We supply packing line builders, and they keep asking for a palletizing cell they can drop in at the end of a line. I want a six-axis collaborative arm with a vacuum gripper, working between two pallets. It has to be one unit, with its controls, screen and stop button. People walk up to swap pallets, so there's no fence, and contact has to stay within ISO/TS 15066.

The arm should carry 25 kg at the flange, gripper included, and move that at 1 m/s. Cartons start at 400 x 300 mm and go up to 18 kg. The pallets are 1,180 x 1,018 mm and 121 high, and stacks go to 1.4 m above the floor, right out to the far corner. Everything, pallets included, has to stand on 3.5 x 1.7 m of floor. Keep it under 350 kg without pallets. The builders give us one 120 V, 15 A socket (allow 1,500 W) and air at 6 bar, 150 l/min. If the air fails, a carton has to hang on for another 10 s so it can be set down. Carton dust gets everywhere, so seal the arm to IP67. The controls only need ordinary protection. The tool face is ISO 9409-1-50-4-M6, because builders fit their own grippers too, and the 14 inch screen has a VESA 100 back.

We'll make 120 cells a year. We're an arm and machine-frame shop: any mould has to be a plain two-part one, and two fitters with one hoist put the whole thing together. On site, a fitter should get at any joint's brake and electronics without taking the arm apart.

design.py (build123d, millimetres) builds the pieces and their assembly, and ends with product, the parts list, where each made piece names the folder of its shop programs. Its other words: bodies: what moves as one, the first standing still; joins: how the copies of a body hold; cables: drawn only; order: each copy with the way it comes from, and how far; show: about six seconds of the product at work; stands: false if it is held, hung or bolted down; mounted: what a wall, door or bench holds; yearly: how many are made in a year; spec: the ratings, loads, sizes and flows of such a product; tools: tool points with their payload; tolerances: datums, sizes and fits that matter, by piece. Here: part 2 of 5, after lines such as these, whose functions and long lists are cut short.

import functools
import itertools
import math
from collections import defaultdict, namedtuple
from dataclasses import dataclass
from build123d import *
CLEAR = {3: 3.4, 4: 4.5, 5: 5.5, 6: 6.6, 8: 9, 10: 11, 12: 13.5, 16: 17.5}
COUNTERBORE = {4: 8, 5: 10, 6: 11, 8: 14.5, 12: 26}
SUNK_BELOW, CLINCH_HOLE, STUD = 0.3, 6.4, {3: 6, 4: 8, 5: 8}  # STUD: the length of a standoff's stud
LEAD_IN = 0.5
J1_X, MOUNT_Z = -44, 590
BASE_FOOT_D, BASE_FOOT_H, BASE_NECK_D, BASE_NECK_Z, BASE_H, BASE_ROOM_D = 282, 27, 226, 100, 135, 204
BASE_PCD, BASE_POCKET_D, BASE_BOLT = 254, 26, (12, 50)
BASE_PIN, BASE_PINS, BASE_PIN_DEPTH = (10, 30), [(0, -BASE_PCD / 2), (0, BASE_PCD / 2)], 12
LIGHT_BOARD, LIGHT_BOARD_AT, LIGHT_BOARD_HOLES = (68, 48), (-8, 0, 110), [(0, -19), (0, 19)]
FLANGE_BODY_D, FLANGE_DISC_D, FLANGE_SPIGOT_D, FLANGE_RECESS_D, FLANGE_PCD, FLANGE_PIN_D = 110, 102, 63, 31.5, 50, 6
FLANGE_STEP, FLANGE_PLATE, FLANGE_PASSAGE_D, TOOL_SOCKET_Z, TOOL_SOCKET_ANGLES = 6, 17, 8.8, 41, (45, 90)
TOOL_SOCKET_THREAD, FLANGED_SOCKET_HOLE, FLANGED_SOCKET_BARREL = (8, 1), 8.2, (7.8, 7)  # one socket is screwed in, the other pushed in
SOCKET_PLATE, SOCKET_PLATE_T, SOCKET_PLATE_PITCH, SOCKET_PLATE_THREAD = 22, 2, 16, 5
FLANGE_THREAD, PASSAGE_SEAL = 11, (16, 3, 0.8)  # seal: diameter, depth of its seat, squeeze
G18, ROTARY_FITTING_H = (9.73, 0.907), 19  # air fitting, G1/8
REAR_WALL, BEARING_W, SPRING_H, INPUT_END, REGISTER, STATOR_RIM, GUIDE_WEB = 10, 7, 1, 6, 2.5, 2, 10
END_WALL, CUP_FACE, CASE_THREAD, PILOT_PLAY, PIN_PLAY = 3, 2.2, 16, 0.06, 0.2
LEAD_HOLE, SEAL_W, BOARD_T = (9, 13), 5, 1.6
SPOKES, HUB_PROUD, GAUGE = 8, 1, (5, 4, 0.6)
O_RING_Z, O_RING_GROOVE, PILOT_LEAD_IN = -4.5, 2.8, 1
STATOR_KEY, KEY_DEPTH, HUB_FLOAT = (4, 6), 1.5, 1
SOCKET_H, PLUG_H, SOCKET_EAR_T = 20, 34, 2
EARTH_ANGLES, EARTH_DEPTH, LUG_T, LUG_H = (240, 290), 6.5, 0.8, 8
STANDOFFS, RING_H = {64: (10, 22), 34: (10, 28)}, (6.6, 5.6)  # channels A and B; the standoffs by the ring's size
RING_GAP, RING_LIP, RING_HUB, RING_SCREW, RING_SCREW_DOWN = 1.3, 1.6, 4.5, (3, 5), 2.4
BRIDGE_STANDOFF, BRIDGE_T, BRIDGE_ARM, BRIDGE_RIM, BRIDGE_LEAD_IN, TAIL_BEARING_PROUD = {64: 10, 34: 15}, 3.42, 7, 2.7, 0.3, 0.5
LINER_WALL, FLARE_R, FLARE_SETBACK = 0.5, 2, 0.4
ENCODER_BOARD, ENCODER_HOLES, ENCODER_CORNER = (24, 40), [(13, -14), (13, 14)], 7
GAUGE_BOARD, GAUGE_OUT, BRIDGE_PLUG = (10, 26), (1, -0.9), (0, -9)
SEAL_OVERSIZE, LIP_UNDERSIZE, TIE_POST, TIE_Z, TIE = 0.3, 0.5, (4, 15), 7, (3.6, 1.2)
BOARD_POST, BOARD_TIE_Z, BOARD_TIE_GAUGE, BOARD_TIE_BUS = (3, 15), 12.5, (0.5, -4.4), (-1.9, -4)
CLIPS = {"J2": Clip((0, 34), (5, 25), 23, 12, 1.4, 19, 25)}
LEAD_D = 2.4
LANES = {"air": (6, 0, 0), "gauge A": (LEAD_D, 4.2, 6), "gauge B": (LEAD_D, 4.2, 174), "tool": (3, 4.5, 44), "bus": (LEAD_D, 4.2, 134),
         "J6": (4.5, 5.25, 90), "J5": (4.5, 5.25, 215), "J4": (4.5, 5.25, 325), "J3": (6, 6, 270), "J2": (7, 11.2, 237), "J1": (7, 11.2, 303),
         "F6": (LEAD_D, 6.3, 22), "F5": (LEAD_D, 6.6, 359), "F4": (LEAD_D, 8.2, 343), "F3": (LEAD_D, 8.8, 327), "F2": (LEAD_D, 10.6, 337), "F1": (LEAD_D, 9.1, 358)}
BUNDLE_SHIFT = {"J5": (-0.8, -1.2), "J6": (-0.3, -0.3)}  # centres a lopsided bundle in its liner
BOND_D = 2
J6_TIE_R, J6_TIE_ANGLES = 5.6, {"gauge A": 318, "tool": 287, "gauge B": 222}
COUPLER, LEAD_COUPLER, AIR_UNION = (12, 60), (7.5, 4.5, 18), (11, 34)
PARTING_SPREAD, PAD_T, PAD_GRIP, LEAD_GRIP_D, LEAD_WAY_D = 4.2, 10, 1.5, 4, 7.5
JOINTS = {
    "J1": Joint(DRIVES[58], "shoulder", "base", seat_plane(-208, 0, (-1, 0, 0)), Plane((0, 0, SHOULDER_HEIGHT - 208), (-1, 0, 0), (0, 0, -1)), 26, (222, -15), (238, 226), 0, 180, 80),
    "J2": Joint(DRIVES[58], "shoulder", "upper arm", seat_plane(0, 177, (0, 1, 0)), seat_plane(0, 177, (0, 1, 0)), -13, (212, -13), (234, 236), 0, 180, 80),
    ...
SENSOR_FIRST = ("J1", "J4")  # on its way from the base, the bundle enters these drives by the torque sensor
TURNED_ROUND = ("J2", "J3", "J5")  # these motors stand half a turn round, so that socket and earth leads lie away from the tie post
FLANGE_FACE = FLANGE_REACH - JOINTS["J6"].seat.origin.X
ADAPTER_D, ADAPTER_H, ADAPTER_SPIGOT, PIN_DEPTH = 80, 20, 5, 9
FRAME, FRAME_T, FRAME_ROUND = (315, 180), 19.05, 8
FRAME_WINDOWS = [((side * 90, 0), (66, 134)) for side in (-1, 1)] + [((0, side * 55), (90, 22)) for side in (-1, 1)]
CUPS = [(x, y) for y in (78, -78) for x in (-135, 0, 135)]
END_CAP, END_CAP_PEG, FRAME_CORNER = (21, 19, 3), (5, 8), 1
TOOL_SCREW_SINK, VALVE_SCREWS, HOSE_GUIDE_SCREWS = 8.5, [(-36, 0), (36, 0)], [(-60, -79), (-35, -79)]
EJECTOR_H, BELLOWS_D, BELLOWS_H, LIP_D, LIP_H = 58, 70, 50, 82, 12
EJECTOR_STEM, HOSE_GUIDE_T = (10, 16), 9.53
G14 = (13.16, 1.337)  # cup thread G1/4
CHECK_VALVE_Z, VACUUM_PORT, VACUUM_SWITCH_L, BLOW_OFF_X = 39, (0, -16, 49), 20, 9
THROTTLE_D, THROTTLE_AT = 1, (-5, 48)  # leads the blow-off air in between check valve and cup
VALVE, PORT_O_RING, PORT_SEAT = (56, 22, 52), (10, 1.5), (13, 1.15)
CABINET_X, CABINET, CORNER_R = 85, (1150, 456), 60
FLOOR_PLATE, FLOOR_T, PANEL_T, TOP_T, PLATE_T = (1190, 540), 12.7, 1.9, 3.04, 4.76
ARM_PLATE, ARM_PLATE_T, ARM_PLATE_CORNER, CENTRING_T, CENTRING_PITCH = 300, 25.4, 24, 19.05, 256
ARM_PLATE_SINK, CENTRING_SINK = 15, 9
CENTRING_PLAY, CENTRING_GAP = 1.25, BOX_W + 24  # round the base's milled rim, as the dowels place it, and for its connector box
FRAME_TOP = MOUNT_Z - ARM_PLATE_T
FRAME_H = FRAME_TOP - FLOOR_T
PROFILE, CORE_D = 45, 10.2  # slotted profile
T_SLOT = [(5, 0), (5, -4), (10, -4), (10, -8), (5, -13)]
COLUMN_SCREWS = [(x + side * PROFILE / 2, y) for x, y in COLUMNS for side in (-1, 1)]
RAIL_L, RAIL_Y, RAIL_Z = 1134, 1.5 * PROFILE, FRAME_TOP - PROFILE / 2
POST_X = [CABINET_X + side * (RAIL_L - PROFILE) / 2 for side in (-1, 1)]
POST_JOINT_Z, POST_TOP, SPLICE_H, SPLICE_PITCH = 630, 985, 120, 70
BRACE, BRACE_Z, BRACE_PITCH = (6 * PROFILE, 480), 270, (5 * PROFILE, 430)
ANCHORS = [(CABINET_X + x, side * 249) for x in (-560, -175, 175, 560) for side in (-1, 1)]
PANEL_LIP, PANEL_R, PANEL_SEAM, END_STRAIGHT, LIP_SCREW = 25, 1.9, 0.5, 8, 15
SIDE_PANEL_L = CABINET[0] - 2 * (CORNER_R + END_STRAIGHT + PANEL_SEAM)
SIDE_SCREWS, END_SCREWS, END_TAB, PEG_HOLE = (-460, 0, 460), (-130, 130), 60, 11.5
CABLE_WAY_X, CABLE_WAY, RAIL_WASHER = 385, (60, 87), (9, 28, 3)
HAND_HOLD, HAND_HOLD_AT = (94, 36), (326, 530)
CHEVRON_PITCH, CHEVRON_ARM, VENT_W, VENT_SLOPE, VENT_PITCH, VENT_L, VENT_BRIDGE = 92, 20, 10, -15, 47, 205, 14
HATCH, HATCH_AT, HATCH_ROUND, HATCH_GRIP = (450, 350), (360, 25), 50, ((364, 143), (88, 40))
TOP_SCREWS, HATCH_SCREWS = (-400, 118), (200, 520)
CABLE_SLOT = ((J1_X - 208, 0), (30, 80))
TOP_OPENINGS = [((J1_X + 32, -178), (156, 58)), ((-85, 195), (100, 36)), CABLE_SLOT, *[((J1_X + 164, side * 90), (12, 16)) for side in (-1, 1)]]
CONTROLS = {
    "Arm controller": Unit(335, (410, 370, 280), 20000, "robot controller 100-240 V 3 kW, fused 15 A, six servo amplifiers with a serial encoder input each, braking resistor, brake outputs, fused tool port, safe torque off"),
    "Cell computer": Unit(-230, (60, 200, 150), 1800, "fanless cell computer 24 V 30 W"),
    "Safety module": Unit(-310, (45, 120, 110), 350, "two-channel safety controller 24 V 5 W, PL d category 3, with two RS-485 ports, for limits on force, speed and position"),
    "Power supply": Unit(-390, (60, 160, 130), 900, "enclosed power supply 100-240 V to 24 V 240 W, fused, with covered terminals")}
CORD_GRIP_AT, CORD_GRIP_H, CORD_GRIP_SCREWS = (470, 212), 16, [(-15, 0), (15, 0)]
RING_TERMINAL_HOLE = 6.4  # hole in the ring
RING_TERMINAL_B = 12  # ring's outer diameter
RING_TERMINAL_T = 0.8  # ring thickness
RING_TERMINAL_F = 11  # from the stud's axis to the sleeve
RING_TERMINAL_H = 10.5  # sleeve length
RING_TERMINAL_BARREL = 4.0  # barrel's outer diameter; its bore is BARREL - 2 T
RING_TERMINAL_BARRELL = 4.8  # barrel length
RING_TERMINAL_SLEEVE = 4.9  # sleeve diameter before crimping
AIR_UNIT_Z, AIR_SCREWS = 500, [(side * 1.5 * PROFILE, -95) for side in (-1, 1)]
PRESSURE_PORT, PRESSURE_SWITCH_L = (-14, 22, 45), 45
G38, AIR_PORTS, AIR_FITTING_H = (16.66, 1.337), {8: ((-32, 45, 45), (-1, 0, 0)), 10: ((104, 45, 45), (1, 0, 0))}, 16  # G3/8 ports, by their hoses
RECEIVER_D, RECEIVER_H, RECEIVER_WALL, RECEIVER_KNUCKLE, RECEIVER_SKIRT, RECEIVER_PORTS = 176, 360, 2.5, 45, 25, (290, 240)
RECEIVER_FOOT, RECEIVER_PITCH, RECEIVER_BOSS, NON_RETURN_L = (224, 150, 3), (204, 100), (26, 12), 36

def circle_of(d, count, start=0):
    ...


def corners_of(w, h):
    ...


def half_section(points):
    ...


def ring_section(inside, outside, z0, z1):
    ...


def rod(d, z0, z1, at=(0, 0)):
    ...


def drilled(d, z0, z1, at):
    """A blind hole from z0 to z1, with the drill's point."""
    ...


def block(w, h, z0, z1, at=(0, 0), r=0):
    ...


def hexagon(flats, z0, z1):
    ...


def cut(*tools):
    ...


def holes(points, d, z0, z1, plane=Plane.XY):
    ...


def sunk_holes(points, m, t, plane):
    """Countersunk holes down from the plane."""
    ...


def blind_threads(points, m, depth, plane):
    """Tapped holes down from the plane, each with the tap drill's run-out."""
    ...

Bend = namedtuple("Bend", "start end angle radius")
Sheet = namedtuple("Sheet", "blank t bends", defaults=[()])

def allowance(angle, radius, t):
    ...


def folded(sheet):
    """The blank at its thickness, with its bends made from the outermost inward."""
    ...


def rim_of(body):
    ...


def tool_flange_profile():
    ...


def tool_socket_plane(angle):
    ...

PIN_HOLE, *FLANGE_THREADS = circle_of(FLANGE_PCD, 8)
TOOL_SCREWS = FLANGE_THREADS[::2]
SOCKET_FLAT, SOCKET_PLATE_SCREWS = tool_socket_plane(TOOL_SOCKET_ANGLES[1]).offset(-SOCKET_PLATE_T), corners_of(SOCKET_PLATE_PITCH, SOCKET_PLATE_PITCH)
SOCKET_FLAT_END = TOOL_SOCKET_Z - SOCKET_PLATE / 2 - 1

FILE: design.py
def make_tool_flange():
    d = JOINTS["J6"].drive
    with BuildPart() as flange:
        revolve(half_section(tool_flange_profile()))
        cut(*blind_threads(FLANGE_THREADS, 6, FLANGE_THREAD, Plane.XY.offset(FLANGE_FACE)), drilled(FLANGE_PIN_D, FLANGE_FACE, FLANGE_FACE - PIN_DEPTH - 1, PIN_HOLE))
        cut(rod(PASSAGE_SEAL[0], FLANGE_FACE - FLANGE_STEP - PASSAGE_SEAL[1], FLANGE_FACE), rod(G18[0], d.top, FLANGE_FACE))
        cut(*holes(d.rim_holes, CLEAR[4], d.top, FLANGE_FACE), drilled(d.pin_hole[0], d.top, d.top + d.pin_hole[1], d.rim_pin))
        cut(*holes(d.rim_holes, COUNTERBORE[4], FLANGE_FACE - 2 * FLANGE_STEP, FLANGE_FACE))
        cut(*[tool_socket_plane(a).location * rod(hole, 1, -20) for a, hole in zip(TOOL_SOCKET_ANGLES, (TOOL_SOCKET_THREAD[0], FLANGED_SOCKET_HOLE))])
        cut(SOCKET_FLAT.location * block(40, 40, 0, 5, (SOCKET_FLAT_END - TOOL_SOCKET_Z + 20, 0)), *blind_threads(SOCKET_PLATE_SCREWS, 3, SOCKET_PLATE_THREAD, SOCKET_FLAT))
    return flange.part


def make_passage_seal():
    """The adapter's spigot squeezes it, and so takes over the air."""
    d, seat, squeeze = PASSAGE_SEAL
    return plain_ring(G18[0], d + SEAL_OVERSIZE, 0, seat + FLANGE_STEP - ADAPTER_SPIGOT + squeeze)


def make_rotary_fitting():
    with BuildPart() as fitting:
        add([rod(G18[0], -6, 0), hexagon(13, 0, 5), rod(11.8, 5, ROTARY_FITTING_H)])
        cut(rod(4, -6, 6), rod(LANES["air"][0], 6, ROTARY_FITTING_H))
    return fitting.part


def make_o_ring(inside, cord):
    with BuildPart() as ring:
        Torus((inside + cord) / 2, cord / 2)
    return ring.part


def make_sealing_washer():
    return plain_ring(4.1, 7.2, 0, 1)


# ================================================================ joint drives, all
def motor_housing_profile(d):
    r, stator, seat = d.body / 2 - 0.5, d.motor[0] / 2, d.wall - BEARING_W - SPRING_H
    hole = d.bearing[1] / 2 - 3
    return [(hole, d.rear), (r, d.rear, 1), (r, -d.depth, 0.5), (stator, -d.depth, LEAD_IN), (stator, d.back), (stator - STATOR_RIM, d.back),
            (stator - STATOR_RIM, d.wall), (d.bearing[1] / 2, d.wall, LEAD_IN), (d.bearing[1] / 2, seat), (hole, seat)]


def radial(r, z):
    """A plane across the drive's y axis, for a set screw."""
    return Plane((0, r, z), (1, 0, 0), (0, 1, 0))


def make_motor_housing(d):
    with BuildPart() as housing:
        revolve(half_section(motor_housing_profile(d)))
        cut(*holes(d.case_holes, CLEAR[d.case_screw[0]], d.rear, -d.depth), *holes(d.brake_holes, 3, d.rear, d.wall), drilled(LEAD_HOLE[0], d.rear, d.rear + LEAD_HOLE[1], d.lead_hole))
        cut(*blind_threads([(x, -y) for x, y in d.earth_holes], d.earth_thread, EARTH_DEPTH, Plane((0, 0, d.rear), (1, 0, 0), (0, 0, -1))))
        cut(*holes([(0, 0)], STATOR_KEY[0], -1, 20, radial(d.motor[0] / 2, d.key_z)))
    return housing.part


def rotor_shaft_profile(d, to_grind=0):
    """Seats from the tail: encoder ring and brake hub, bearing, rotor; then the register for the wave generator."""
    r, drum, face = d.bearing[0] / 2, d.motor[3] / 2 - 0.02, -d.depth - INPUT_END
    hub, journal, shoulder, register = d.hub_seat / 2 - 0.02, d.journal / 2 + to_grind, r + 0.9, d.bore / 2 + 1.99
    return [(d.bore / 2, d.tail), (hub, d.tail, 0.3), (hub, d.rear - 1), (journal, d.rear - 1, 0.25),
            (journal, d.wall), (shoulder, d.wall), (shoulder, d.back), (drum, d.back, 0.3), (drum, d.front), (drum + 1.5, d.front), (drum + 1.5, face),
            (register, face), (register, face + REGISTER, LEAD_IN), (d.bore / 2, face + REGISTER)]


def make_rotor_shaft(d):
    with BuildPart() as shaft:
        revolve(half_section(rotor_shaft_profile(d)))
        cut(*holes(d.shaft_holes, CLEAR[d.coupling[2]], d.back, -d.depth))
        cut(*[block(d.flats, 4, d.tail, d.rear - 1, (0, side * (d.flats / 2 + 2))) for side in (-1, 1)])  # flats that turn the brake hub
    return shaft.part


def torque_sensor_profile(d):
    low, r, pilot, hub = d.output[1], d.mouth / 2 - PILOT_PLAY, d.pilot / 2 - 0.015, d.sensor[1] / 2 - 0.3
    return [(d.sensor_bore / 2, low - REGISTER, 0.3), (pilot, low - REGISTER, LEAD_IN), (pilot, low), (hub, low), (hub, low + HUB_PROUD),
            (r, low + HUB_PROUD, LEAD_IN), (r, d.top, 1), (d.sensor_bore / 2, d.top, 0.8)]


def sensor_window(d, inset=0):
    """The window between two spokes, about the x axis; an inset shrinks it all round."""
    _, width, cheek, _, corner = d.spoke
    with BuildSketch() as ring:
        Circle(d.spoke_tip - inset)
        Circle(d.sensor[1] / 2 + inset, mode=Mode.SUBTRACT)
        with PolarLocations(d.gauge_r, SPOKES):
            Rectangle(3 * d.spoke[0], width + 2 * (cheek + inset), mode=Mode.SUBTRACT)
        if corner > inset:
            fillet(ring.vertices(), corner - inset)
    return ring.sketch.rotate(Axis.Z, 180 / SPOKES).faces().sort_by(Axis.X)[-1]


def gauge_pocket(d, inset=0):
    """The pocket in each face of the spoke that lies on the x axis."""
    length, width, _, _, corner = d.spoke
    with BuildSketch() as pocket:
        with Locations((d.gauge_r, 0)):
            RectangleRounded(length - 2 * inset, width - 2 * inset, corner - inset)
    return pocket.face()


def rim_screw_seat(d):
    return d.output[1] + 1.5 + d.sensor[5]


def make_torque_sensor(d):
    window, pocket, m = sensor_window(d), gauge_pocket(d), d.sensor[5]
    with BuildPart() as sensor:
        revolve(half_section(torque_sensor_profile(d)))
        with BuildSketch():
            with PolarLocations(0, SPOKES, 180 / SPOKES):
                add(window)
        extrude(amount=d.top, mode=Mode.SUBTRACT)
        with BuildSketch(Plane.XY.offset(d.output[1] + HUB_PROUD), Plane.XY.offset(d.top - d.pocket_depth)):
            with PolarLocations(0, SPOKES):
                add(pocket)
        extrude(amount=d.pocket_depth, mode=Mode.SUBTRACT)
        cut(*holes(d.hub_holes, CLEAR[d.output[4]], 0, d.top))
        cut(drilled(d.pin[0], 0, d.output[1] + d.pin[1] / 2, d.hub_pin), drilled(d.pin[0], d.top, d.top - d.pin[1] / 2, d.rim_pin))
        cut(*holes(d.hub_threads, 4, 0, d.top) if d.thin_hub else blind_threads(d.hub_threads, 4, STUD[4] + 1, Plane.XY.offset(d.top)))  # tie post and earth lug
        if d is JOINTS["J6"].drive:
            cut(*holes(d.rim_holes, m, 0, d.top))
        else:
            cut(*holes(d.rim_holes, CLEAR[m], 0, d.top))
            cut(*holes(d.rim_holes, COUNTERBORE[m], 0, rim_screw_seat(d)))
    return sensor.part


def cable_guide_profile(d, to_grind=0):
    """A steel tube, pressed into the reducer's output as far as its shoulder. Its tail carries a bearing and the output ring."""
    outside, inside, seat, tail = d.guide[0] / 2, d.guide_bore / 2, d.guide[2] / 2 + 0.025 + to_grind, d.tail_seat / 2 + to_grind
    return [(inside, d.guide_tail, 0.2), (tail, d.guide_tail, 0.2 + to_grind), (tail, d.tail_shoulder), (outside, d.tail_shoulder), (outside, d.web[0]),
            (seat, d.web[0]), (seat, d.web[1], 0.3 + to_grind), (inside, d.web[1], 0.2)]


def make_cable_guide(d):
    with BuildPart() as tube:
        revolve(half_section(cable_guide_profile(d)))
    return tube.part


def make_guide_liner(d):
    """Pushed in straight once ring B is on; a hot mandrel then flares its ends over the guide's."""
    r, (low, high), bend = (d.liner - LINER_WALL) / 2, d.liner_ends, FLARE_R + LINER_WALL / 2
    with BuildPart() as liner:
        with BuildSketch(Plane.XZ):
            with BuildLine():
                Line((r, low), (r, high))
                TangentArc((r, high), (r + bend, high + bend), tangent=(0, 1))
                TangentArc((r, low), (r + bend, low - bend), tangent=(0, -1))
            trace(line_width=LINER_WALL)
        revolve()
    return liner.part


def tail_bridge_sheet(d, to_bore=0):
    with BuildSketch() as blank:
        Circle(d.tail_bearing[1] / 2 + BRIDGE_RIM)
        for x, y in d.bridge_holes:
            SlotCenterPoint((x / 2, y / 2), (x, y), BRIDGE_ARM)
        Circle(d.tail_bearing[1] / 2 - to_bore, mode=Mode.SUBTRACT)
    return Sheet(blank.sketch, BRIDGE_T)


def make_tail_bridge(d):
    """Its arms pass between the encoder boards. The bearing's outer ring is free to slide in it, as the guide holds the inner one."""
    blank = tail_bridge_sheet(d).blank
    with BuildPart() as bridge:
        extrude(blank, BRIDGE_T)
        chamfer(bridge.faces().sort_by(Axis.Z)[-1].inner_wires().edges(), BRIDGE_LEAD_IN)
        cut(*holes(d.bridge_holes, CLEAR[3], 0, BRIDGE_T))
    return bridge.part


def make_circular_spline(d):
    """The flange screws clamp its flange to the link, and so carry the joint's torque. The four threads in its back hold only the motor."""
    r, teeth, end, (recess, top) = d.body / 2 - PILOT_PLAY, d.gear + 0.1, -d.depth, d.spline_flange
    register, hub = d.motor[0] / 2 - 0.01, d.coupling[0] / 2 + 0.2
    low, high, floor = O_RING_Z - O_RING_GROOVE / 2, O_RING_Z + O_RING_GROOVE / 2, d.o_ring[0] / 2
    groove = [(r, low), (floor, low), (floor, high), (r, high)]
    with BuildPart() as spline:
        revolve(half_section([(hub, end + END_WALL), (hub, end), (register - 4, end), (register - 4, end - REGISTER), (register, end - REGISTER, 0.5), (register, end),
                              (r, end, 0.8), *groove, (r, 0), (d.flange[0] / 2, 0), (d.flange[0] / 2, top), (recess, top), (recess, 0),
                              (teeth + 2, 0), (teeth + 2, end / 2), (teeth, end / 2), (teeth, end + END_WALL)]))
        cut(*holes(d.case_holes, d.case_screw[0], end, end + CASE_THREAD))
        cut(*holes(d.flange_holes, CLEAR[d.flange[4]], 0, top), rod(d.pin_hole[0], 0, top, d.flange_pin))
    return spline.part


def make_flexspline(d):
    shaft, mouth = d.bore / 2 + 3.2, END_WALL + 0.2 - d.depth
    with BuildPart() as cup:
        revolve(half_section([(shaft, CUP_FACE), (d.gear, CUP_FACE), (d.gear, mouth), (d.gear - 1, mouth), (d.gear - 1, CUP_FACE - 1),
                              (shaft + 8, CUP_FACE - 1), (shaft + 8, CUP_FACE - 4), (shaft, CUP_FACE - 4)]))
    return cup.part


def roller_track(d, play):
    """The line on which the output bearing's rings part, round the crossed rollers."""
    r, middle, roller = d.output[0] / 2 + play, d.flange[1] - 2, (d.body - d.output[0]) / 4
    return [(r, middle - roller), (r + roller, middle), (r, middle + roller)]


def make_output_bearing_outer_ring(d):
    r, inside, top, (spigot, seat) = d.body / 2 - 0.01, d.output[0] / 2 + 0.1, d.output[1] - 1, d.spline_flange
    with BuildPart() as ring:
        revolve(half_section([(inside, 0), *roller_track(d, 0.1), (inside, top), (r, top, 0.8), (r, d.flange[1]), (d.flange[0] / 2, d.flange[1]),
                              (d.flange[0] / 2, seat), (spigot, seat), (spigot, 0)]))
        cut(*holes(d.flange_holes, CLEAR[d.flange[4]], seat, d.flange[1]), rod(d.pin[0], seat, d.flange[1], d.flange_pin))
    return ring.part


def make_output_bearing_inner_ring(d):
    r, top, shaft = d.output[0] / 2, d.output[1], d.bore / 2 + 3.2
    with BuildPart() as ring:
        revolve(half_section([(shaft, CUP_FACE), (r, CUP_FACE), *roller_track(d, 0), (r, top, 0.5), (d.pilot / 2, top, 0.5),
                              (d.pilot / 2, d.web[1]), (d.guide[2] / 2, d.web[1]), (d.guide[2] / 2, d.web[0]), (shaft, d.web[0])]))
        cut(*holes(d.hub_holes, d.output[4], top - d.hub_thread, top), rod(d.pin_hole[0], top - d.pin_hole[1], top, d.hub_pin))
    return ring.part


def make_wave_generator(d):
    bore, end, r = d.bore / 2, -d.depth - INPUT_END, d.coupling[0] / 2
    cam, mouth = d.gear - 1.1, END_WALL + 0.2 - d.depth
    with BuildPart() as shaft:
        revolve(half_section([(bore, end + REGISTER + 0.5), (bore + 2, end + REGISTER + 0.5), (bore + 2, end, 0.5), (r, end), (r, mouth), (cam, mouth),
                              (cam, -d.depth / 2), (bore + 3, -d.depth / 2), (bore + 3, d.web[0] - 1), (bore, d.web[0] - 1)]))
        cut(*holes(d.shaft_holes, d.coupling[2], end, end + 12))
    return shaft.part


def make_stator(d):
    """A set screw stands in its keyway. It is bonded in at 120 C, so the housing shrinks onto the film and squeezes it at any working heat."""
    r, inside, winding = d.motor[0] / 2, d.motor[2] / 2, d.motor[4]
    coil = r - STATOR_RIM - 1
    with BuildPart() as stator:
        revolve(half_section([(inside, d.back - winding, 1), (coil, d.back - winding, 1.5), (coil, d.back), (r - 0.025, d.back, 0.5), (r - 0.025, d.front),
                              (coil, d.front), (coil, d.front + winding, 1.5), (inside, d.front + winding, 1)]))
        cut(block(STATOR_KEY[0] + 0.1, 2 * KEY_DEPTH, d.back, d.front, (0, r)))
    return stator.part


def plain_ring(inside, outside, z0, z1):
    with BuildPart() as ring:
        revolve(ring_section(inside, outside, z0, z1))
    return ring.part


def seated_ring(inside, outside, z0, z1):
    with BuildPart() as ring:
        revolve(half_section([(inside / 2, z0, 0.3), (outside / 2, z0, 0.3), (outside / 2, z1, 0.3), (inside / 2, z1, 0.3)]))
    return ring.part


def make_rotor(d):
    return seated_ring(d.motor[3], d.motor[2] - 1.2, d.back, d.front)


def bearing_ring(bore, outside, width, z, is_outer):
    """A ring that stands on z. The two part on a line round the balls."""
    seat, r, middle, ball = (outside if is_outer else bore) / 2, (bore + outside) / 4 + (0.02 if is_outer else -0.02), z + width / 2, (outside - bore) / 10
    with BuildPart() as ring:
        revolve(half_section([(seat, z, 0.2), (r, z), (r, middle - ball), (r + ball, middle), (r, middle + ball), (r, z + width), (seat, z + width, 0.2)]))
    return ring.part


def make_bearing_inner(d):
    return bearing_ring(*d.bearing, BEARING_W, d.wall - BEARING_W, False)


def make_bearing_outer(d):
    return bearing_ring(*d.bearing, BEARING_W, d.wall - BEARING_W, True)


def make_tail_bearing_inner(d):
    return bearing_ring(*d.tail_bearing, 0, False)


def make_tail_bearing_outer(d):
    return bearing_ring(*d.tail_bearing, 0, True)


def make_wave_spring(d):
    return plain_ring(d.bearing[1] - 5, d.bearing[1] - 1, d.wall - BEARING_W - SPRING_H, d.wall - BEARING_W)


def clips_on(d):
    return [clip for name, clip in CLIPS.items() if JOINTS[name].drive is d]


def clip_post(clip):
    return clip.at[0] + clip.screw, clip.at[1]


def make_brake(d):
    r, bore, disc = d.brake[0] / 2, d.bearing[0] / 2 + 3, d.disc + 0.5
    with BuildPart() as brake:
        revolve(half_section([(bore, d.brake_end), (r, d.brake_end, 0.5), (r, d.rear), (bore, d.rear), (bore, d.rear - 2.8), (disc, d.rear - 2.8), (disc, d.rear - 6.2), (bore, d.rear - 6.2)]))
        cut(*holes(d.brake_holes, CLEAR[3], d.brake_end, d.rear), *holes(sum(d.board_holes, d.bridge_holes), 3, d.brake_end, d.brake_end + 8))
        for clip in clips_on(d):
            cut(rod(clip.post[0], d.brake_end, d.brake_end + 9, clip_post(clip)))
    return brake.part


def make_brake_disc(d):
    """Its hub slides on the shaft's flats, between the shoulder and the encoder ring, so the disc finds its own place in the brake."""
    r, front, back = d.bearing[0] / 2 + 2.5, d.rear - 1 - HUB_FLOAT, d.tracks[0] + RING_H[0] + HUB_FLOAT
    with BuildPart() as hub:
        revolve(half_section([(0, back), (r, back), (r, d.rear - 6), (d.disc, d.rear - 6), (d.disc, d.rear - 3), (r, d.rear - 3), (r, front), (0, front)]))
        cut(rod(d.hub_seat, back, front) & block(d.bearing[0], d.flats + 0.1, back, front))
    return hub.part


def make_encoder_ring(d, channel):
    """The tracks lie on its back face. Ring A's lip reaches over the rotor shaft's end; ring B is bored through."""
    track, seat = d.tracks[channel], d.ring_seats[channel] / 2
    lip, top = track + RING_LIP, track + RING_H[channel]
    bore = [(seat, track, 0.5)] if channel else [(seat, lip), (d.bore / 2, lip), (d.bore / 2, track, 0.5)]
    with BuildPart() as ring:
        revolve(half_section([(d.ring / 2, track), (d.ring / 2, lip), (seat + RING_HUB, lip), (seat + RING_HUB, top), (seat, top, 0.3), *bore]))
        cut(*holes([(0, 0)], RING_SCREW[0], 0, d.ring, radial(0, ring_screw_z(d, channel))))
    return ring.part


def ring_screw_z(d, channel):
    return d.tracks[channel] + RING_H[channel] - RING_SCREW_DOWN


def make_lip_seal(d):
    """Its case stops on the torque sensor's rim."""
    inside, outside, top = (d.body - LIP_UNDERSIZE) / 2, (d.mouth + SEAL_OVERSIZE) / 2, d.output[1] - 2
    with BuildPart() as seal:
        revolve(half_section([(inside, top - 1), (inside + 3, top - SEAL_W + 1), (inside + 3, top - SEAL_W + 2.5), (outside - 2, top - SEAL_W + 2.5),
                              (outside - 2, top - SEAL_W + 0.5), (outside, top - SEAL_W + 0.5), (outside, top + 3, 0.4), (outside - 2, top + 3), (outside - 2, top), (inside, top)]))
    return seal.part


def socket_ears(size):
    return [(side * (size[0] / 2 + 3.5), 0) for side in (-1, 1)]


def make_motor_socket(size):
    """Two rows of four: three phases and earth, an empty pair, and the brake's pair."""
    w, h, *_ = size
    with BuildPart() as socket:
        add([block(w + 13, 7, 0, SOCKET_EAR_T, r=2), block(w, h, 0, SOCKET_H), block(3, 1.2, SOCKET_H - 4, SOCKET_H - 1, (0, h / 2 + 0.6))])
        cut(block(w - 2, h - 2, SOCKET_H / 2, SOCKET_H) - block(1, 2, 0, SOCKET_H, (w / 4, 1 - h / 2)), *holes(socket_ears(size), CLEAR[3], 0, SOCKET_EAR_T))
    return socket.part


def make_motor_plug(size):
    """Its latch hooks behind the socket's catch, and its hood clamps the line."""
    w, h, *_ = size
    with BuildPart() as plug:
        add([block(w - 2.2, h - 2.2, SOCKET_H / 2 + 0.5, SOCKET_H), block(w, h, SOCKET_H, PLUG_H - 5), rod(h - 1, PLUG_H - 5, PLUG_H)])
        add(block(4, 2.6, SOCKET_H - 6, SOCKET_H + 4, (0, h / 2 + 1.3)) - block(4, 1.4, SOCKET_H - 4, SOCKET_H, (0, h / 2 + 0.7)))
        cut(block(1.2, 2.2, 0, SOCKET_H, (w / 4, 1 - h / 2)))
    return plug.part


def lug_barrel(m):
    return m + 1.7, 0


def make_earth_lug(m):
    with BuildPart() as lug:
        add([rod(2 * m - 0.5, 0, LUG_T), block(m, 2.6, 0, LUG_T, (m / 2 + 1.7, 0)), rod(3.2, 0, LUG_H, lug_barrel(m))])
        cut(rod(m + 0.3, 0, LUG_T), rod(BOND_D, LUG_H - 4, LUG_H, lug_barrel(m)))
    return lug.part


def make_line_coupler():
    """Plug and socket, latched together."""
    r, end = COUPLER[0] / 2, COUPLER[1] / 2
    with BuildPart() as coupler:
        revolve(half_section([(0, -end), (r - 2.5, -end), (r - 0.5, 10 - end), (r - 0.5, -8), (r, -8), (r, 8), (r - 0.5, 8), (r - 0.5, end - 10), (r - 2.5, end), (0, end)]))
    return coupler.part


def make_lead_coupler():
    """Plug and socket, latched together."""
    w, h, length = LEAD_COUPLER
    with BuildPart() as coupler:
        add(block(w, h, -length / 2, length / 2, r=1))
    return coupler.part


def make_air_union():
    d, length = AIR_UNION
    with BuildPart() as union:
        add(rod(d, -length / 2, length / 2))
        cut(rod(4, -1, 1), *[rod(LANES["air"][0], side, side * length) for side in (-1, 1)])
    return union.part


def pad_holes(lanes):
    return [(-across, side) for across, side in (lane_at(lane, PARTING_SPREAD) for lane in lanes)]


def lead_holes(parting):
    """These grip the small couplers. They are too fine for the laser, and are cut with a hollow drill."""
    return pad_holes(lane for lane in parting.lines if lane not in JOINTS)


def harness_pad_sheet(parting):
    """Its holes grip couplers and union, and stretch over the other lines' plugs."""
    with BuildSketch() as blank:
        Circle(parting.pad / 2)
        Circle((AIR_UNION[0] - PAD_GRIP) / 2, mode=Mode.SUBTRACT)
        with Locations(pad_holes(lane for lane in parting.lines + parting.passing if lane in JOINTS)):
            Circle((COUPLER[0] - PAD_GRIP) / 2, mode=Mode.SUBTRACT)
        with Locations(pad_holes(lane for lane in parting.passing if lane not in JOINTS)):
            Circle(LEAD_WAY_D / 2, mode=Mode.SUBTRACT)
    return Sheet(blank.sketch, PAD_T)


def make_harness_pad(parting):
    with BuildPart() as pad:
        extrude(harness_pad_sheet(parting).blank, PAD_T)
        cut(*holes(lead_holes(parting), LEAD_GRIP_D, 0, PAD_T))
    return pad.part


def make_standoff(m, length):
    with BuildPart() as post:
        add([hexagon({3: 5.5, 4: 7, 5: 8}[m], 0, length), rod(m, -STUD[m], 0)])
        cut(rod(m, length - STUD[m] - 1, length))
    return post.part


def make_p_clip(joint):
    c = CLIPS[joint]
    with BuildPart() as clip:
        add([Plane.XZ.location * rod(c.d + 2 * c.t, -c.w / 2, c.w / 2, (0, c.d / 2 + c.t)), block(c.leg, c.w, 0, 2 * c.t, (c.leg / 2, 0))])
        cut(Plane.XZ.location * rod(c.d, -c.w, c.w, (0, c.d / 2 + c.t)), rod(c.post[0] + 0.4, 0, 2 * c.t, (c.screw, 0)))
    return clip.part


def lane_at(lane, spread=1):
    _, r, angle = LANES[lane]
    return circle_of(2 * r * spread, 1, angle)[0]


def lane_in(joint, lane):
    """A lane in a joint's liner, as the drive's motor sees it."""
    across, side = (a + b for a, b in zip(lane_at(lane), BUNDLE_SHIFT.get(joint, (0, 0))))
    return -across if joint in TURNED_ROUND else across, side


def lanes_through(joint):
    """All but the air tube."""
    beyond = list(JOINTS)[list(JOINTS).index(joint) + (joint not in SENSOR_FIRST):]
    return [*J6_TIE_ANGLES, *beyond, *map(feedback_lane, beyond), *["bus"] * bool(beyond)]


def feedback_lane(joint):
    return joint.replace("J", "F")


def tied_at(joint, lane):
    """Where a line passes the tie on the torque sensor. At J6 the leads lie against the post, clear of the air fitting."""
    if joint != "J6" or lane not in J6_TIE_ANGLES:
        return lane_in(joint, lane)
    return tuple(a + b for a, b in zip(JOINTS[joint].drive.tie_post, circle_of(2 * J6_TIE_R, 1, J6_TIE_ANGLES[lane])[0]))


def tie_round(post_d, post, lines):
    """Drawn tight round a post and the lines beside it."""
    with BuildSketch() as bundle:
        make_hull([Edge.make_circle(size / 2, Plane((*at, 0))) for size, at in [(post_d, post), *lines]])
    with BuildPart() as tie:
        with BuildSketch():
            offset(bundle.sketch, TIE[1])
        extrude(amount=TIE[0] / 2, both=True)
        add(block(6.4, 4.6, -2.8, 2.8, (post[0], post[1] + post_d / 2 + 2.45), 1))
        extrude(bundle.sketch, TIE[0], both=True, mode=Mode.SUBTRACT)
    return tie.part


def make_cable_tie(joint):
    lanes = lanes_through(joint) + ["air"] * (joint != "J6")
    return tie_round(8.1, JOINTS[joint].drive.tie_post, [(LANES[lane][0], tied_at(joint, lane)) for lane in lanes])


def make_board_tie():
    return tie_round(6.4, (0, 0), [(LEAD_D, BOARD_TIE_GAUGE), (LEAD_D, BOARD_TIE_BUS)])


def make_encoder_board():
    with BuildPart() as board:
        with BuildSketch() as outline:
            Rectangle(*ENCODER_BOARD, align=(Align.MIN, Align.CENTER))
            chamfer(outline.vertices().group_by(Axis.X)[-1], ENCODER_CORNER)
        extrude(amount=BOARD_T)
        cut(*holes(ENCODER_HOLES, 3.2, 0, BOARD_T))
    return board.part


def make_gauge_board():
    with BuildPart() as board:
        add(block(*GAUGE_BOARD, 0, BOARD_T))
    return board.part


def make_light_board():
    with BuildPart() as board:
        add(block(*LIGHT_BOARD, 0, BOARD_T))
        cut(*holes(LIGHT_BOARD_HOLES, 3.2, 0, BOARD_T))
    return board.part


def make_strain_gauge():
    with BuildPart() as foil:
        add(block(*GAUGE[:2], 0, GAUGE[2], r=0.5))
    return foil.part


# ================================================================ gripper
def adapter_profile():
    spigot = FLANGE_RECESS_D / 2 - 0.04  # ISO 9409-1 recess
    return [(FLANGE_PASSAGE_D / 2, -ADAPTER_SPIGOT), (spigot, -ADAPTER_SPIGOT, LEAD_IN), (spigot, 0), (ADAPTER_D / 2, 0, 1), (ADAPTER_D / 2, ADAPTER_H, 0.5), (FLANGE_PASSAGE_D / 2, ADAPTER_H)]


def make_gripper_adapter():
    with BuildPart() as adapter:
        revolve(half_section(adapter_profile()))
        cut(*holes(TOOL_SCREWS, CLEAR[6], 0, ADAPTER_H), *holes([PIN_HOLE], FLANGE_PIN_D, 0, ADAPTER_H), rod(PORT_SEAT[0], ADAPTER_H - PORT_SEAT[1], ADAPTER_H))
    return adapter.part


def gripper_frame_sheet():
    with BuildSketch() as blank:
        RectangleRounded(*FRAME, FRAME_CORNER)
        for at, size in FRAME_WINDOWS:
            with Locations(at):
                RectangleRounded(*size, FRAME_ROUND, mode=Mode.SUBTRACT)
    return Sheet(blank.sketch, FRAME_T)


BAR_ENDS = [Plane((x, y, FRAME_T / 2), (0, 1, 0), (x, 0, 0)) for x, y in corners_of(FRAME[0], 2 * CUPS[0][1])]

def make_gripper_frame():
    with BuildPart() as frame:
        add(folded(gripper_frame_sheet()))
        cut(*holes(TOOL_SCREWS, CLEAR[6], 0, FRAME_T), *holes([(0, 0)], FLANGE_PASSAGE_D, 0, FRAME_T))
        cut(*holes(TOOL_SCREWS, COUNTERBORE[6], FRAME_T - TOOL_SCREW_SINK, FRAME_T), rod(PORT_SEAT[0], FRAME_T - PORT_SEAT[1], FRAME_T))
        cut(*holes(CUPS, EJECTOR_STEM[0], 0, FRAME_T), *holes(VALVE_SCREWS + HOSE_GUIDE_SCREWS, 6, 0, FRAME_T))
        cut(*[end.location * drilled(END_CAP_PEG[0], 0, -END_CAP_PEG[1] - 1, (0, 0)) for end in BAR_ENDS])
    return frame.part


def make_end_cap():
    """Its hollow peg gives as it is pushed in."""
    (w, h, t), (hole, length) = END_CAP, END_CAP_PEG
    with BuildPart() as cap:
        add(block(w, h, 0, t, r=2))
        fillet(cap.edges().group_by(Axis.Z)[-1], 1)
        revolve(half_section([(1.5, 0), (1.5, -length), (hole / 2 + 0.04, -length, LEAD_IN), (hole / 2 + 0.04, 0)]))
    return cap.part


def hose_guide_sheet():
    with BuildSketch() as blank:
        Polygon((-72, -124), (115, -124), (115, -112), (-23, -112), (-23, -69), (-72, -69), align=None)
        fillet(blank.vertices(), 4)
        with Locations(HOSE_GUIDE_SCREWS):
            Circle(3.5, mode=Mode.SUBTRACT)
    return Sheet(blank.sketch, HOSE_GUIDE_T)


def make_hose_guide():
    """A bar to tie an outside hose to. This cell's air runs inside the arm, so it stays bare."""
    return folded(hose_guide_sheet())


def make_ejector():
    with BuildPart() as body:
        add([rod(EJECTOR_STEM[0], -EJECTOR_STEM[1], 0), hexagon(17, 0, 6), rod(14, 6, 22), block(26, 44, 22, 44, (0, -6), 6), rod(34, 44, EJECTOR_H)])
        add(Plane.XZ.location * rod(14, 27, 40, (0, 33)))
        cut(rod(G14[0], EJECTOR_H - 12, EJECTOR_H), Plane.XZ.location * rod(14, -17, -4, (0, 33)))
        cut(Plane.XZ.location * rod(4, 12, 41, (0, 33)), Plane.XZ.location * rod(2, 0, 13, (0, 33)), rod(9, 29, EJECTOR_H))  # inlet, chamber and the seat of the 0.7 mm nozzle
        port = Plane(VACUUM_PORT, (1, 0, 0), (0, -1, 0)).location
        cut(port * rod(10, 0, 2), port * rod(5, -6, 0), port * rod(2, -11, 0, (0, -1.2)), port * rod(4, -12, 0, (BLOW_OFF_X, 0)))  # switch and blow-off, on the cup's side
        cut(*holes([THROTTLE_AT], THROTTLE_D, 0, BLOW_OFF_X, Plane.YZ))
    return body.part


def make_check_valve():
    """A duckbill between cup and ejector, drawn open."""
    with BuildPart() as valve:
        revolve(half_section([(2, 0), (2.6, 0), (3.6, 5), (4.6, 5), (4.6, 7), (3, 7), (3, 5)]))
    return valve.part


def make_pressure_switch(m, d, length):
    with BuildPart() as switch:
        add([rod(m, -0.8 * m, 0), hexagon(d - 1, 0, 4), rod(d, 4, length)])
        cut(rod(2, -m, 2))
    return switch.part


def make_ejector_cartridge():
    with BuildPart() as cartridge:
        revolve(half_section([(2, 0), (7, 0), (7, 34), (5.5, 36), (5.5, 44), (7, 46), (7, 62, 1), (3, 62), (3, 40), (2, 20)]))
    return cartridge.part


def make_cup_bellows():
    r, fold = BELLOWS_D / 2, (BELLOWS_H - 5) / 3
    crests = [p for k in range(3) for p in ((r - 1 + k / 2, 5 + (k + 0.5) * fold), (r - 9, 5 + (k + 1) * fold))]
    with BuildPart() as bellows:
        with BuildSketch(Plane.XZ):
            with BuildLine():
                Spline((r - 11, 3), *crests)
                Polyline(crests[-1], (r - 14, BELLOWS_H), (r - 14, 7), (4, 7), (4, -9), (G14[0] / 2, -9), (G14[0] / 2, 0), (r - 14, 0), (r - 11, 3))
            make_face()
        revolve()
    return bellows.part


def make_cup_lip():
    r = BELLOWS_D / 2
    with BuildPart() as lip:
        revolve(half_section([(r - 14, 0), (r, 0), (LIP_D / 2, LIP_H - 4), (LIP_D / 2, LIP_H), (LIP_D / 2 - 4, LIP_H), (r - 14, 4)]))
    return lip.part


def make_gripper_valve():
    """It takes its air through its foot, and stands between the tool screws."""
    w, l, h = VALVE
    with BuildPart() as valve:
        add([block(86, l, 0, 3, r=4), block(w, l, 0, h, r=3)])
        cut(*holes(VALVE_SCREWS, CLEAR[6], 0, 3), rod(6, 0, 12))
    return valve.part


# ================================================================ cabinet frame
def profile_section(cells):
    """Slotted aluminium profile, 45 x 45 or 90 x 45."""
    centres = [((k - (cells - 1) / 2) * PROFILE, 0) for k in range(cells)]
    slot = [*T_SLOT[::-1], (5, 1), (-5, 1), *[(-x, y) for x, y in T_SLOT]]
    faces = [Pos(x, 0) * Rot(0, 0, a) * Pos(0, PROFILE / 2) for x, _ in centres for a in (0, 180)] + [Rot(0, 0, a) * Pos(0, cells * PROFILE / 2) for a in (90, 270)]
    with BuildSketch() as outline:
        RectangleRounded(cells * PROFILE, PROFILE, 2)
        with Locations(faces):
            Polygon(*slot, align=None, mode=Mode.SUBTRACT)
        with Locations(centres):
            Circle(CORE_D / 2, mode=Mode.SUBTRACT)
        with Locations(corners_of(cells * PROFILE - 12.5, PROFILE - 12.5)):
            RectangleRounded(7, 7, 1, mode=Mode.SUBTRACT)
        if cells > 1:
            RectangleRounded(19, PROFILE - 6, 2, mode=Mode.SUBTRACT)
    return outline.sketch


END_THREAD, COLUMN_RAIL_HOLE = 32, (0, RAIL_Z - FLOOR_T)
UPRIGHTS = {"Column": (FRAME_H, (0, 1)), "Rear post": (FRAME_H, (0,)), "Front post": (POST_JOINT_Z - FLOOR_T, (0,)), "Screen post": (POST_TOP - POST_JOINT_Z, ())}


def make_upright(name):
    length, tapped_ends = UPRIGHTS[name]
    with BuildPart() as bar:
        extrude(profile_section(2), length)
        for end in tapped_ends:
            cut(*holes([(-PROFILE / 2, 0), (PROFILE / 2, 0)], 12, end * length, abs(end * length - END_THREAD)))
        if name == "Column":
            cut(*holes([COLUMN_RAIL_HOLE], CLEAR[8], -PROFILE, PROFILE, Plane.XZ))
    return bar.part


RAIL_HOLES = [x - CABINET_X for x in POST_X]


def make_rail():
    with BuildPart() as bar:
        extrude(profile_section(1), RAIL_L / 2, both=True)
        cut(*holes([(0, z) for z in RAIL_HOLES], CLEAR[8], -PROFILE, PROFILE, Plane.YZ))
    return bar.part


def make_slot_nut(m):
    with BuildPart() as nut:
        with BuildSketch(Plane.YZ.offset(-8)):
            half = [(5, -11.5), (7.5, -9), (7.5, -4), (4.85, -4), (4.85, -2.2)]
            Polygon(*half, *[(-x, y) for x, y in half[::-1]], align=None)
        extrude(amount=22)
        cut(rod(m, -12, 0))
    return nut.part


def brace_windows():
    w, h = BRACE[0] / 2 - PROFILE, BRACE[1] / 2 - PROFILE
    with BuildSketch() as windows:
        for side in (-1, 1):
            Polygon((side * w, -side * (h - 45)), (side * w, side * (h - 45)), (side * 21, 0), align=None)
            Polygon((side * (w - 21), side * h), (-side * (w - 21), side * h), (0, side * 45), align=None)
        fillet(windows.vertices(), 8)
    return windows.sketch


def brace_sheet():
    windows = brace_windows()
    with BuildSketch() as blank:
        RectangleRounded(*BRACE, 10)
        add(windows, mode=Mode.SUBTRACT)
        with Locations(corners_of(*BRACE_PITCH)):
            Circle(CLEAR[8] / 2, mode=Mode.SUBTRACT)
    return Sheet(blank.sketch, PLATE_T)


def make_brace():
    return folded(brace_sheet())


def splice_holes(cells):
    return [((k - (cells - 1) / 2) * PROFILE, side * SPLICE_PITCH / 2) for k in range(cells) for side in (-1, 1)]


def splice_sheet(cells):
    with BuildSketch() as blank:
        RectangleRounded(cells * PROFILE, SPLICE_H, 5)
        with Locations(splice_holes(cells)):
            Circle(CLEAR[8] / 2, mode=Mode.SUBTRACT)
    return Sheet(blank.sketch, PLATE_T)


def make_splice(cells):
    return folded(splice_sheet(cells))


# ================================================================ cabinet plates and panels
def unit_screws(unit):
    w, l, _ = unit.size
    return corners_of(w + 20, l - 60) if w > 100 else [(0, side * (l / 2 + 10)) for side in (-1, 1)]


FRAME_FEET = [(J1_X + x, y) for x, y in COLUMN_SCREWS] + [(x, side * PROFILE / 2) for x in POST_X for side in (-1, 1)]
SIDE_FIXINGS = [(CABINET_X + x, side * (CABINET[1] / 2 - LIP_SCREW)) for x in SIDE_SCREWS for side in (-1, 1)]
END_FIXINGS = [(CABINET_X + side * (CABINET[0] / 2 - LIP_SCREW), y) for y in END_SCREWS for side in (-1, 1)]
CONTROL_FEET = [(u.x + x, y) for u in CONTROLS.values() for x, y in unit_screws(u)]
GRIP_FEET = [(CORD_GRIP_AT[0] + x, CORD_GRIP_AT[1] + y) for x, y in CORD_GRIP_SCREWS]
RECEIVER_FEET = [(J1_X + x, y) for x, y in corners_of(*RECEIVER_PITCH)]
FLOOR_THREADS = SIDE_FIXINGS + END_FIXINGS + CONTROL_FEET + GRIP_FEET + RECEIVER_FEET


def floor_plate_sheet():
    with BuildSketch() as blank:
        with Locations((CABINET_X, 0)):
            RectangleRounded(*FLOOR_PLATE, 25)
        with Locations(ANCHORS):
            Circle(7, mode=Mode.SUBTRACT)  # M12 floor anchors
    return Sheet(blank.sketch, FLOOR_T)


def make_floor_plate():
    with BuildPart() as plate:
        add(folded(floor_plate_sheet()))
        cut(*sunk_holes(FRAME_FEET, 12, FLOOR_T, Plane(Rot(180, 0, 0))), *holes(FLOOR_THREADS, 6, 0, FLOOR_T))
    return plate.part


def arm_plate_sheet():
    with BuildSketch() as blank:
        Rectangle(ARM_PLATE, ARM_PLATE)
        chamfer(blank.vertices(), ARM_PLATE_CORNER)
    return Sheet(blank.sketch, ARM_PLATE_T)


def centring_sheet():
    outline = arm_plate_sheet().blank
    with BuildSketch() as blank:
        add(outline)
        Circle(BASE_FOOT_D / 2 + CENTRING_PLAY, mode=Mode.SUBTRACT)
        with Locations((-ARM_PLATE / 2, 0)):
            Rectangle(60, CENTRING_GAP, mode=Mode.SUBTRACT)
    return Sheet(blank.sketch, CENTRING_T)


CENTRING_SCREWS = corners_of(CENTRING_PITCH, CENTRING_PITCH)


def make_arm_plate():
    with BuildPart() as plate:
        add(folded(arm_plate_sheet()))
        cut(*holes(circle_of(BASE_PCD, 4, 45), BASE_BOLT[0], 0, ARM_PLATE_T), *holes(CENTRING_SCREWS, 8, 0, ARM_PLATE_T), *holes(COLUMN_SCREWS, CLEAR[12], 0, ARM_PLATE_T))
        cut(*holes(COLUMN_SCREWS, COUNTERBORE[12], ARM_PLATE_T - ARM_PLATE_SINK, ARM_PLATE_T))
        cut(*[drilled(BASE_PIN[0], ARM_PLATE_T, ARM_PLATE_T + BASE_PIN_DEPTH - BASE_PIN[1], p) for p in BASE_PINS])
    return plate.part


def make_centring_plate():
    with BuildPart() as plate:
        add(folded(centring_sheet()))
        cut(*holes(CENTRING_SCREWS, CLEAR[8], 0, CENTRING_T))
        cut(*holes(CENTRING_SCREWS, COUNTERBORE[8], CENTRING_T - CENTRING_SINK, CENTRING_T))
    return plate.part


def chevrons(points_down, points_up):
    with BuildSketch() as marks:
        for points, way in ((points_down, 1), (points_up, -1)):
            with Locations([Pos(x + side * CHEVRON_ARM / 2, y + way * CHEVRON_ARM / 2) * Rot(0, 0, 45 * side * way) for x, y in points for side in (-1, 1)]):
                SlotCenterToCenter(CHEVRON_ARM * math.sqrt(2), VENT_W)
    return marks.sketch


# In a panel's blank y is the height above the floor, and the outside lies at z = 0.
LIP_ZONE = allowance(90, PANEL_R, PANEL_T)
LIP_LOW = FLOOR_T + PANEL_R + PANEL_T - LIP_ZONE / 2
LIP_HIGH = FRAME_TOP - PANEL_R - PANEL_T + LIP_ZONE / 2
LIP_FLAT = LIP_ZONE / 2 - PANEL_R - PANEL_T


def slanted_vents():
    """Rows of long slots that fall toward the screen's end of the cabinet."""
    slope, out = math.tan(math.radians(-VENT_SLOPE)), []
    for row in range(-2, 10):
        height = lambda x: 92 + row * VENT_PITCH + (x + 485) * slope
        start, stop = max(-485, -485 + (62 - height(-485)) / slope), min(75 if height(75) < 200 else -5, -485 + (540 - height(-485)) / slope)
        for k in range(-1, 4):
            left = -485 + (k + row % 3 / 3) * (VENT_L + VENT_W + VENT_BRIDGE)
            a, b = max(start, left), min(stop, left + VENT_L)
            if b - a > 25:
                out.append((((a + b) / 2, height((a + b) / 2)), (b, height(b))))
    return out


def side_panel_sheet():
    """Its foot drops over three pegs and the top cover's screws hold its head, so it tilts out and lifts off from outside."""
    half, lip = SIDE_PANEL_L / 2, PANEL_LIP + LIP_FLAT
    notch, notch_w, p = CABLE_WAY_X, CABLE_WAY[0], CHEVRON_PITCH
    marks = chevrons([(372 - p * i, 423 - p * k) for i in range(3) for k in range(5) if (i, k) != (0, 4)], [(326 - p * i, 490 - p * k) for i in range(3) for k in range(5) if (i, k) != (2, 0)])
    with BuildSketch() as blank:
        with Locations((0, (LIP_LOW + LIP_HIGH) / 2)):
            Rectangle(2 * half, LIP_HIGH - LIP_LOW + 2 * lip)
        with Locations((notch, 0)):
            RectangleRounded(notch_w, 2 * CABLE_WAY[1], 8, mode=Mode.SUBTRACT)  # cable way
        with Locations(HAND_HOLD_AT):
            RectangleRounded(*HAND_HOLD, 5, mode=Mode.SUBTRACT)
        with Locations((86, 520)):
            Circle(25, mode=Mode.SUBTRACT)  # window for the pressure gauge
        with Locations([(x, LIP_LOW - LIP_SCREW - LIP_FLAT) for x in SIDE_SCREWS]):
            Circle(PEG_HOLE / 2, mode=Mode.SUBTRACT)
        with Locations([(x, LIP_HIGH + LIP_SCREW + LIP_FLAT) for x in SIDE_SCREWS]):
            Circle(CLINCH_HOLE / 2, mode=Mode.SUBTRACT)
        add(marks, mode=Mode.SUBTRACT)
        for middle, end in slanted_vents():
            SlotCenterPoint(middle, end, VENT_W, mode=Mode.SUBTRACT)
    return Sheet(blank.sketch, PANEL_T, [Bend((-half, LIP_HIGH), (half, LIP_HIGH), 90, PANEL_R), Bend((half, LIP_LOW), (notch + notch_w / 2, LIP_LOW), 90, PANEL_R),
                                         Bend((notch - notch_w / 2, LIP_LOW), (-half, LIP_LOW), 90, PANEL_R)])


def make_side_panel():
    return folded(side_panel_sheet())


def end_panel_sheet():
    radius, p = CORNER_R - PANEL_T, CHEVRON_PITCH
    roll = allowance(90, radius, PANEL_T)
    line, foot = CABINET[1] / 2 - CORNER_R + roll / 2, FLOOR_T + 0.5
    marks = chevrons([(p * (i - 1.5), 490 - p * k) for i in range(4) for k in range(5)], [(p * (i - 1), 464 - p * k) for i in range(3) for k in range(5)])
    with BuildSketch() as blank:
        with Locations((0, (foot + FRAME_TOP) / 2)):
            Rectangle(2 * (line + roll / 2 + END_STRAIGHT), FRAME_TOP - foot)
        with Locations([(x, y) for x in END_SCREWS for y in (LIP_LOW, LIP_HIGH)]):
            Rectangle(END_TAB, 2 * (PANEL_LIP + LIP_FLAT))
        with Locations([(x + side * (END_TAB / 2 + 1.5), y) for x in END_SCREWS for side in (-1, 1) for y in (LIP_LOW, LIP_HIGH)]):
            SlotCenterToCenter(8, 3, rotation=90, mode=Mode.SUBTRACT)  # bend reliefs
        with Locations([(x, LIP_LOW - LIP_SCREW - LIP_FLAT) for x in END_SCREWS]):
            Circle(3.75, mode=Mode.SUBTRACT)
        with Locations([(x, LIP_HIGH + LIP_SCREW + LIP_FLAT) for x in END_SCREWS]):
            Circle(CLINCH_HOLE / 2, mode=Mode.SUBTRACT)
        add(marks, mode=Mode.SUBTRACT)
    tabs = [Bend((x + side * END_TAB / 2, y), (x - side * END_TAB / 2, y), 90, PANEL_R) for side, y in ((1, LIP_LOW), (-1, LIP_HIGH)) for x in END_SCREWS]
    return Sheet(blank.sketch, PANEL_T, [Bend((-line, foot), (-line, FRAME_TOP), 90, radius), Bend((line, FRAME_TOP), (line, foot), 90, radius), *tabs])


def make_end_panel():
    return folded(end_panel_sheet())


def on_rails(xs):
    return [(x, side * RAIL_Y) for x in xs for side in (-1, 1)]


def top_cover_sheet():
    with BuildSketch() as blank:
        with Locations((CABINET_X, 0)):
            RectangleRounded(*CABINET, CORNER_R)
        with Locations(HATCH_AT):
            RectangleRounded(HATCH[0] + 3, HATCH[1] + 3, HATCH_ROUND + 1.5, mode=Mode.SUBTRACT)
        with Locations((J1_X, 0)):
            RectangleRounded(ARM_PLATE + 3, ARM_PLATE + 3, ARM_PLATE_CORNER, mode=Mode.SUBTRACT)
        for at, size in [*TOP_OPENINGS, ((POST_X[1], 0), (PROFILE + 3, 2 * PROFILE + 3))]:
            with Locations(at):
                RectangleRounded(*size, 3, mode=Mode.SUBTRACT)
    return Sheet(blank.sketch, TOP_T)


def make_top_cover():
    with BuildPart() as cover:
        add(folded(top_cover_sheet()))
        cut(*sunk_holes(on_rails(TOP_SCREWS) + SIDE_FIXINGS + END_FIXINGS, 5, TOP_T, Plane.XY.offset(TOP_T)))
    return cover.part


def hatch_sheet():
    with BuildSketch() as blank:
        with Locations(HATCH_AT):
            RectangleRounded(*HATCH, HATCH_ROUND)
        with Locations(HATCH_GRIP[0]):
            RectangleRounded(*HATCH_GRIP[1], 4, mode=Mode.SUBTRACT)
    return Sheet(blank.sketch, TOP_T)


def make_hatch():
    with BuildPart() as hatch:
        add(folded(hatch_sheet()))
        cut(*sunk_holes(on_rails(HATCH_SCREWS), 5, TOP_T, Plane.XY.offset(TOP_T)))
    return hatch.part


def edge_guard(opening, t, above=None):
    """A rubber channel that grips the edge of an opening, where cables pass."""
    around = lambda more, z0, z1: Pos(0, 0, z0) * Solid.extrude(Face(opening.outer_wire().offset_2d(more)) if more else opening, (0, 0, z1 - z0))
    with BuildPart() as guard:
        add(around(4, -1.5, t + 1.5))
        cut(around(-1.5, -2, t + 2), around(5, 0, t) - around(0, 0, t))
        if above:
            cut(block(400, 400, -2, t + 2, (0, above - 200)))
    return guard.part


def make_top_grommet():
    return edge_guard(rim_of(block(*CABLE_SLOT[1], 0, 1, r=3)), TOP_T)


def make_cable_way_guard():
    return edge_guard(rim_of(block(CABLE_WAY[0], 2 * CABLE_WAY[1], 0, 1, r=8)), PANEL_T, FLOOR_T + 5)


def make_brace_grommet():
    return edge_guard(brace_windows().faces().sort_by(Axis.Y)[-1], PLATE_T)


def make_earth_stud():
    with BuildPart() as stud:
        revolve(half_section([(0, 0), (3.75, 0), (3.75, 1), (3, 1), (3, 12, 0.5), (0, 12)]))
    return stud.part


def make_ring_terminal_terminal():
    with BuildPart() as terminal:
        with BuildSketch():
            Circle(RING_TERMINAL_B / 2)
            with Locations((RING_TERMINAL_F / 2 - 0.1, 0)):
                Rectangle(RING_TERMINAL_F - 0.2, 0.85 * RING_TERMINAL_BARREL)  # the neck, which runs into the barrel
            Circle(RING_TERMINAL_HOLE / 2, mode=Mode.SUBTRACT)
        extrude(amount=RING_TERMINAL_T)
        with BuildSketch(Plane.YZ.offset(RING_TERMINAL_F - 0.8)):
            with Locations((0, RING_TERMINAL_BARREL / 2)):
                Circle(RING_TERMINAL_BARREL / 2)
                Circle(RING_TERMINAL_BARREL / 2 - RING_TERMINAL_T, mode=Mode.SUBTRACT)
        extrude(amount=RING_TERMINAL_BARRELL)
    return terminal.part


def make_ring_terminal_sleeve():
    with BuildPart() as sleeve:
        with BuildSketch(Plane.YZ.offset(RING_TERMINAL_F)):
            with Locations((0, RING_TERMINAL_BARREL / 2)):
                Circle(RING_TERMINAL_SLEEVE / 2)
                Circle(RING_TERMINAL_BARREL / 2 + 0.03, mode=Mode.SUBTRACT)
        extrude(amount=RING_TERMINAL_H)
        fillet(sleeve.edges().filter_by(GeomType.CIRCLE).group_by(Axis.X)[-1].sort_by(SortBy.RADIUS)[-1], 0.2)
    return sleeve.part


def make_contact_washer():
    return plain_ring(6.4, 12, 0, 1)


def make_earth_nut():
    with BuildPart() as nut:
        add([rod(14.2, 0, 1.1), hexagon(10, 0, 6)])
        cut(rod(6, 0, 6))
    return nut.part


def make_control_unit(name):
    unit = CONTROLS[name]
    w, l, h = unit.size
    with BuildPart() as case:
        add([block(w, l, 0, h, r=4), block(*((w + 38, l - 30) if w > 100 else (w - 10, l + 38)), 0, 2, r=3)])
        cut(*holes(unit_screws(unit), CLEAR[6], 0, 2))
        cut(*[block(0.7 * w, 4, z, z + 4, (0, side * l / 2)) for side in (-1, 1) for z in range(h // 2, h - 15, 20)])
    return case.part


def make_air_unit():
    """Shut-off valve and filter regulator on their wall plate; y is up."""
    upright = Plane.ZX.location
    with BuildPart() as unit:
        add([block(164, 134, 0, PLATE_T, (0, -43), 6), block(60, 24, 0, 26, (20, 36)), block(136, 46, 25, 65, (36, 45), 6)])
        add([upright * rod(36, -65, 23, (45, 58)), upright * rod(38, 67, 84, (45, 58)), upright * rod(30, 84, 120, (45, 58)), rod(40, 64, 84, (40, 20))])
        cut(*holes(AIR_SCREWS, CLEAR[8], 0, PLATE_T), Pos(PRESSURE_PORT) * upright * rod(G18[0], 0, 10))
        cut(*[air_port(hose) * rod(G38[0], -12, 0) for hose in AIR_PORTS])
    return unit.part


def air_port(hose):
    at, out = AIR_PORTS[hose]
    return Plane(at, (0, 1, 0), out).location


def make_air_fitting(hose):
    with BuildPart() as fitting:
        add([rod(G38[0], -8, 0), hexagon(19, 0, 6), rod(hose + 6, 6, AIR_FITTING_H)])
        cut(rod(hose - 2, -8, 0), rod(hose, 0, AIR_FITTING_H))
    return fitting.part


def receiver_port(z):
    return Plane((0, -RECEIVER_D / 2 - RECEIVER_BOSS[1], z), (1, 0, 0), (0, -1, 0))


def make_air_receiver():
    """A welded vessel on a skirt and foot, with its safety valve and drain at the back."""
    r, back = RECEIVER_D / 2, Plane.ZX.location
    shell, room = (rod(RECEIVER_D - 2 * wall, RECEIVER_SKIRT + wall, RECEIVER_H - wall) for wall in (0, RECEIVER_WALL))
    with BuildPart() as vessel:
        add([block(*RECEIVER_FOOT[:2], 0, RECEIVER_FOOT[2], r=10), rod(130, 0, 60) - rod(125, 0, 60)])
        add(shell.fillet(RECEIVER_KNUCKLE, shell.edges().filter_by(GeomType.CIRCLE)))
        add([receiver_port(z).location * rod(RECEIVER_BOSS[0], -20, 0) for z in RECEIVER_PORTS])
        add([back * Pos(z, 0) * hexagon(17, r - 25, r + length) for z, length in ((RECEIVER_PORTS[0], 45), (50, 20))])
        cut(room.fillet(RECEIVER_KNUCKLE - RECEIVER_WALL, room.edges().filter_by(GeomType.CIRCLE)), rod(60, 0, RECEIVER_FOOT[2]))
        cut(*[receiver_port(z).location * rod(G38[0], -20, 0) for z in RECEIVER_PORTS], *holes(corners_of(*RECEIVER_PITCH), CLEAR[6], 0, RECEIVER_FOOT[2]))
    return vessel.part
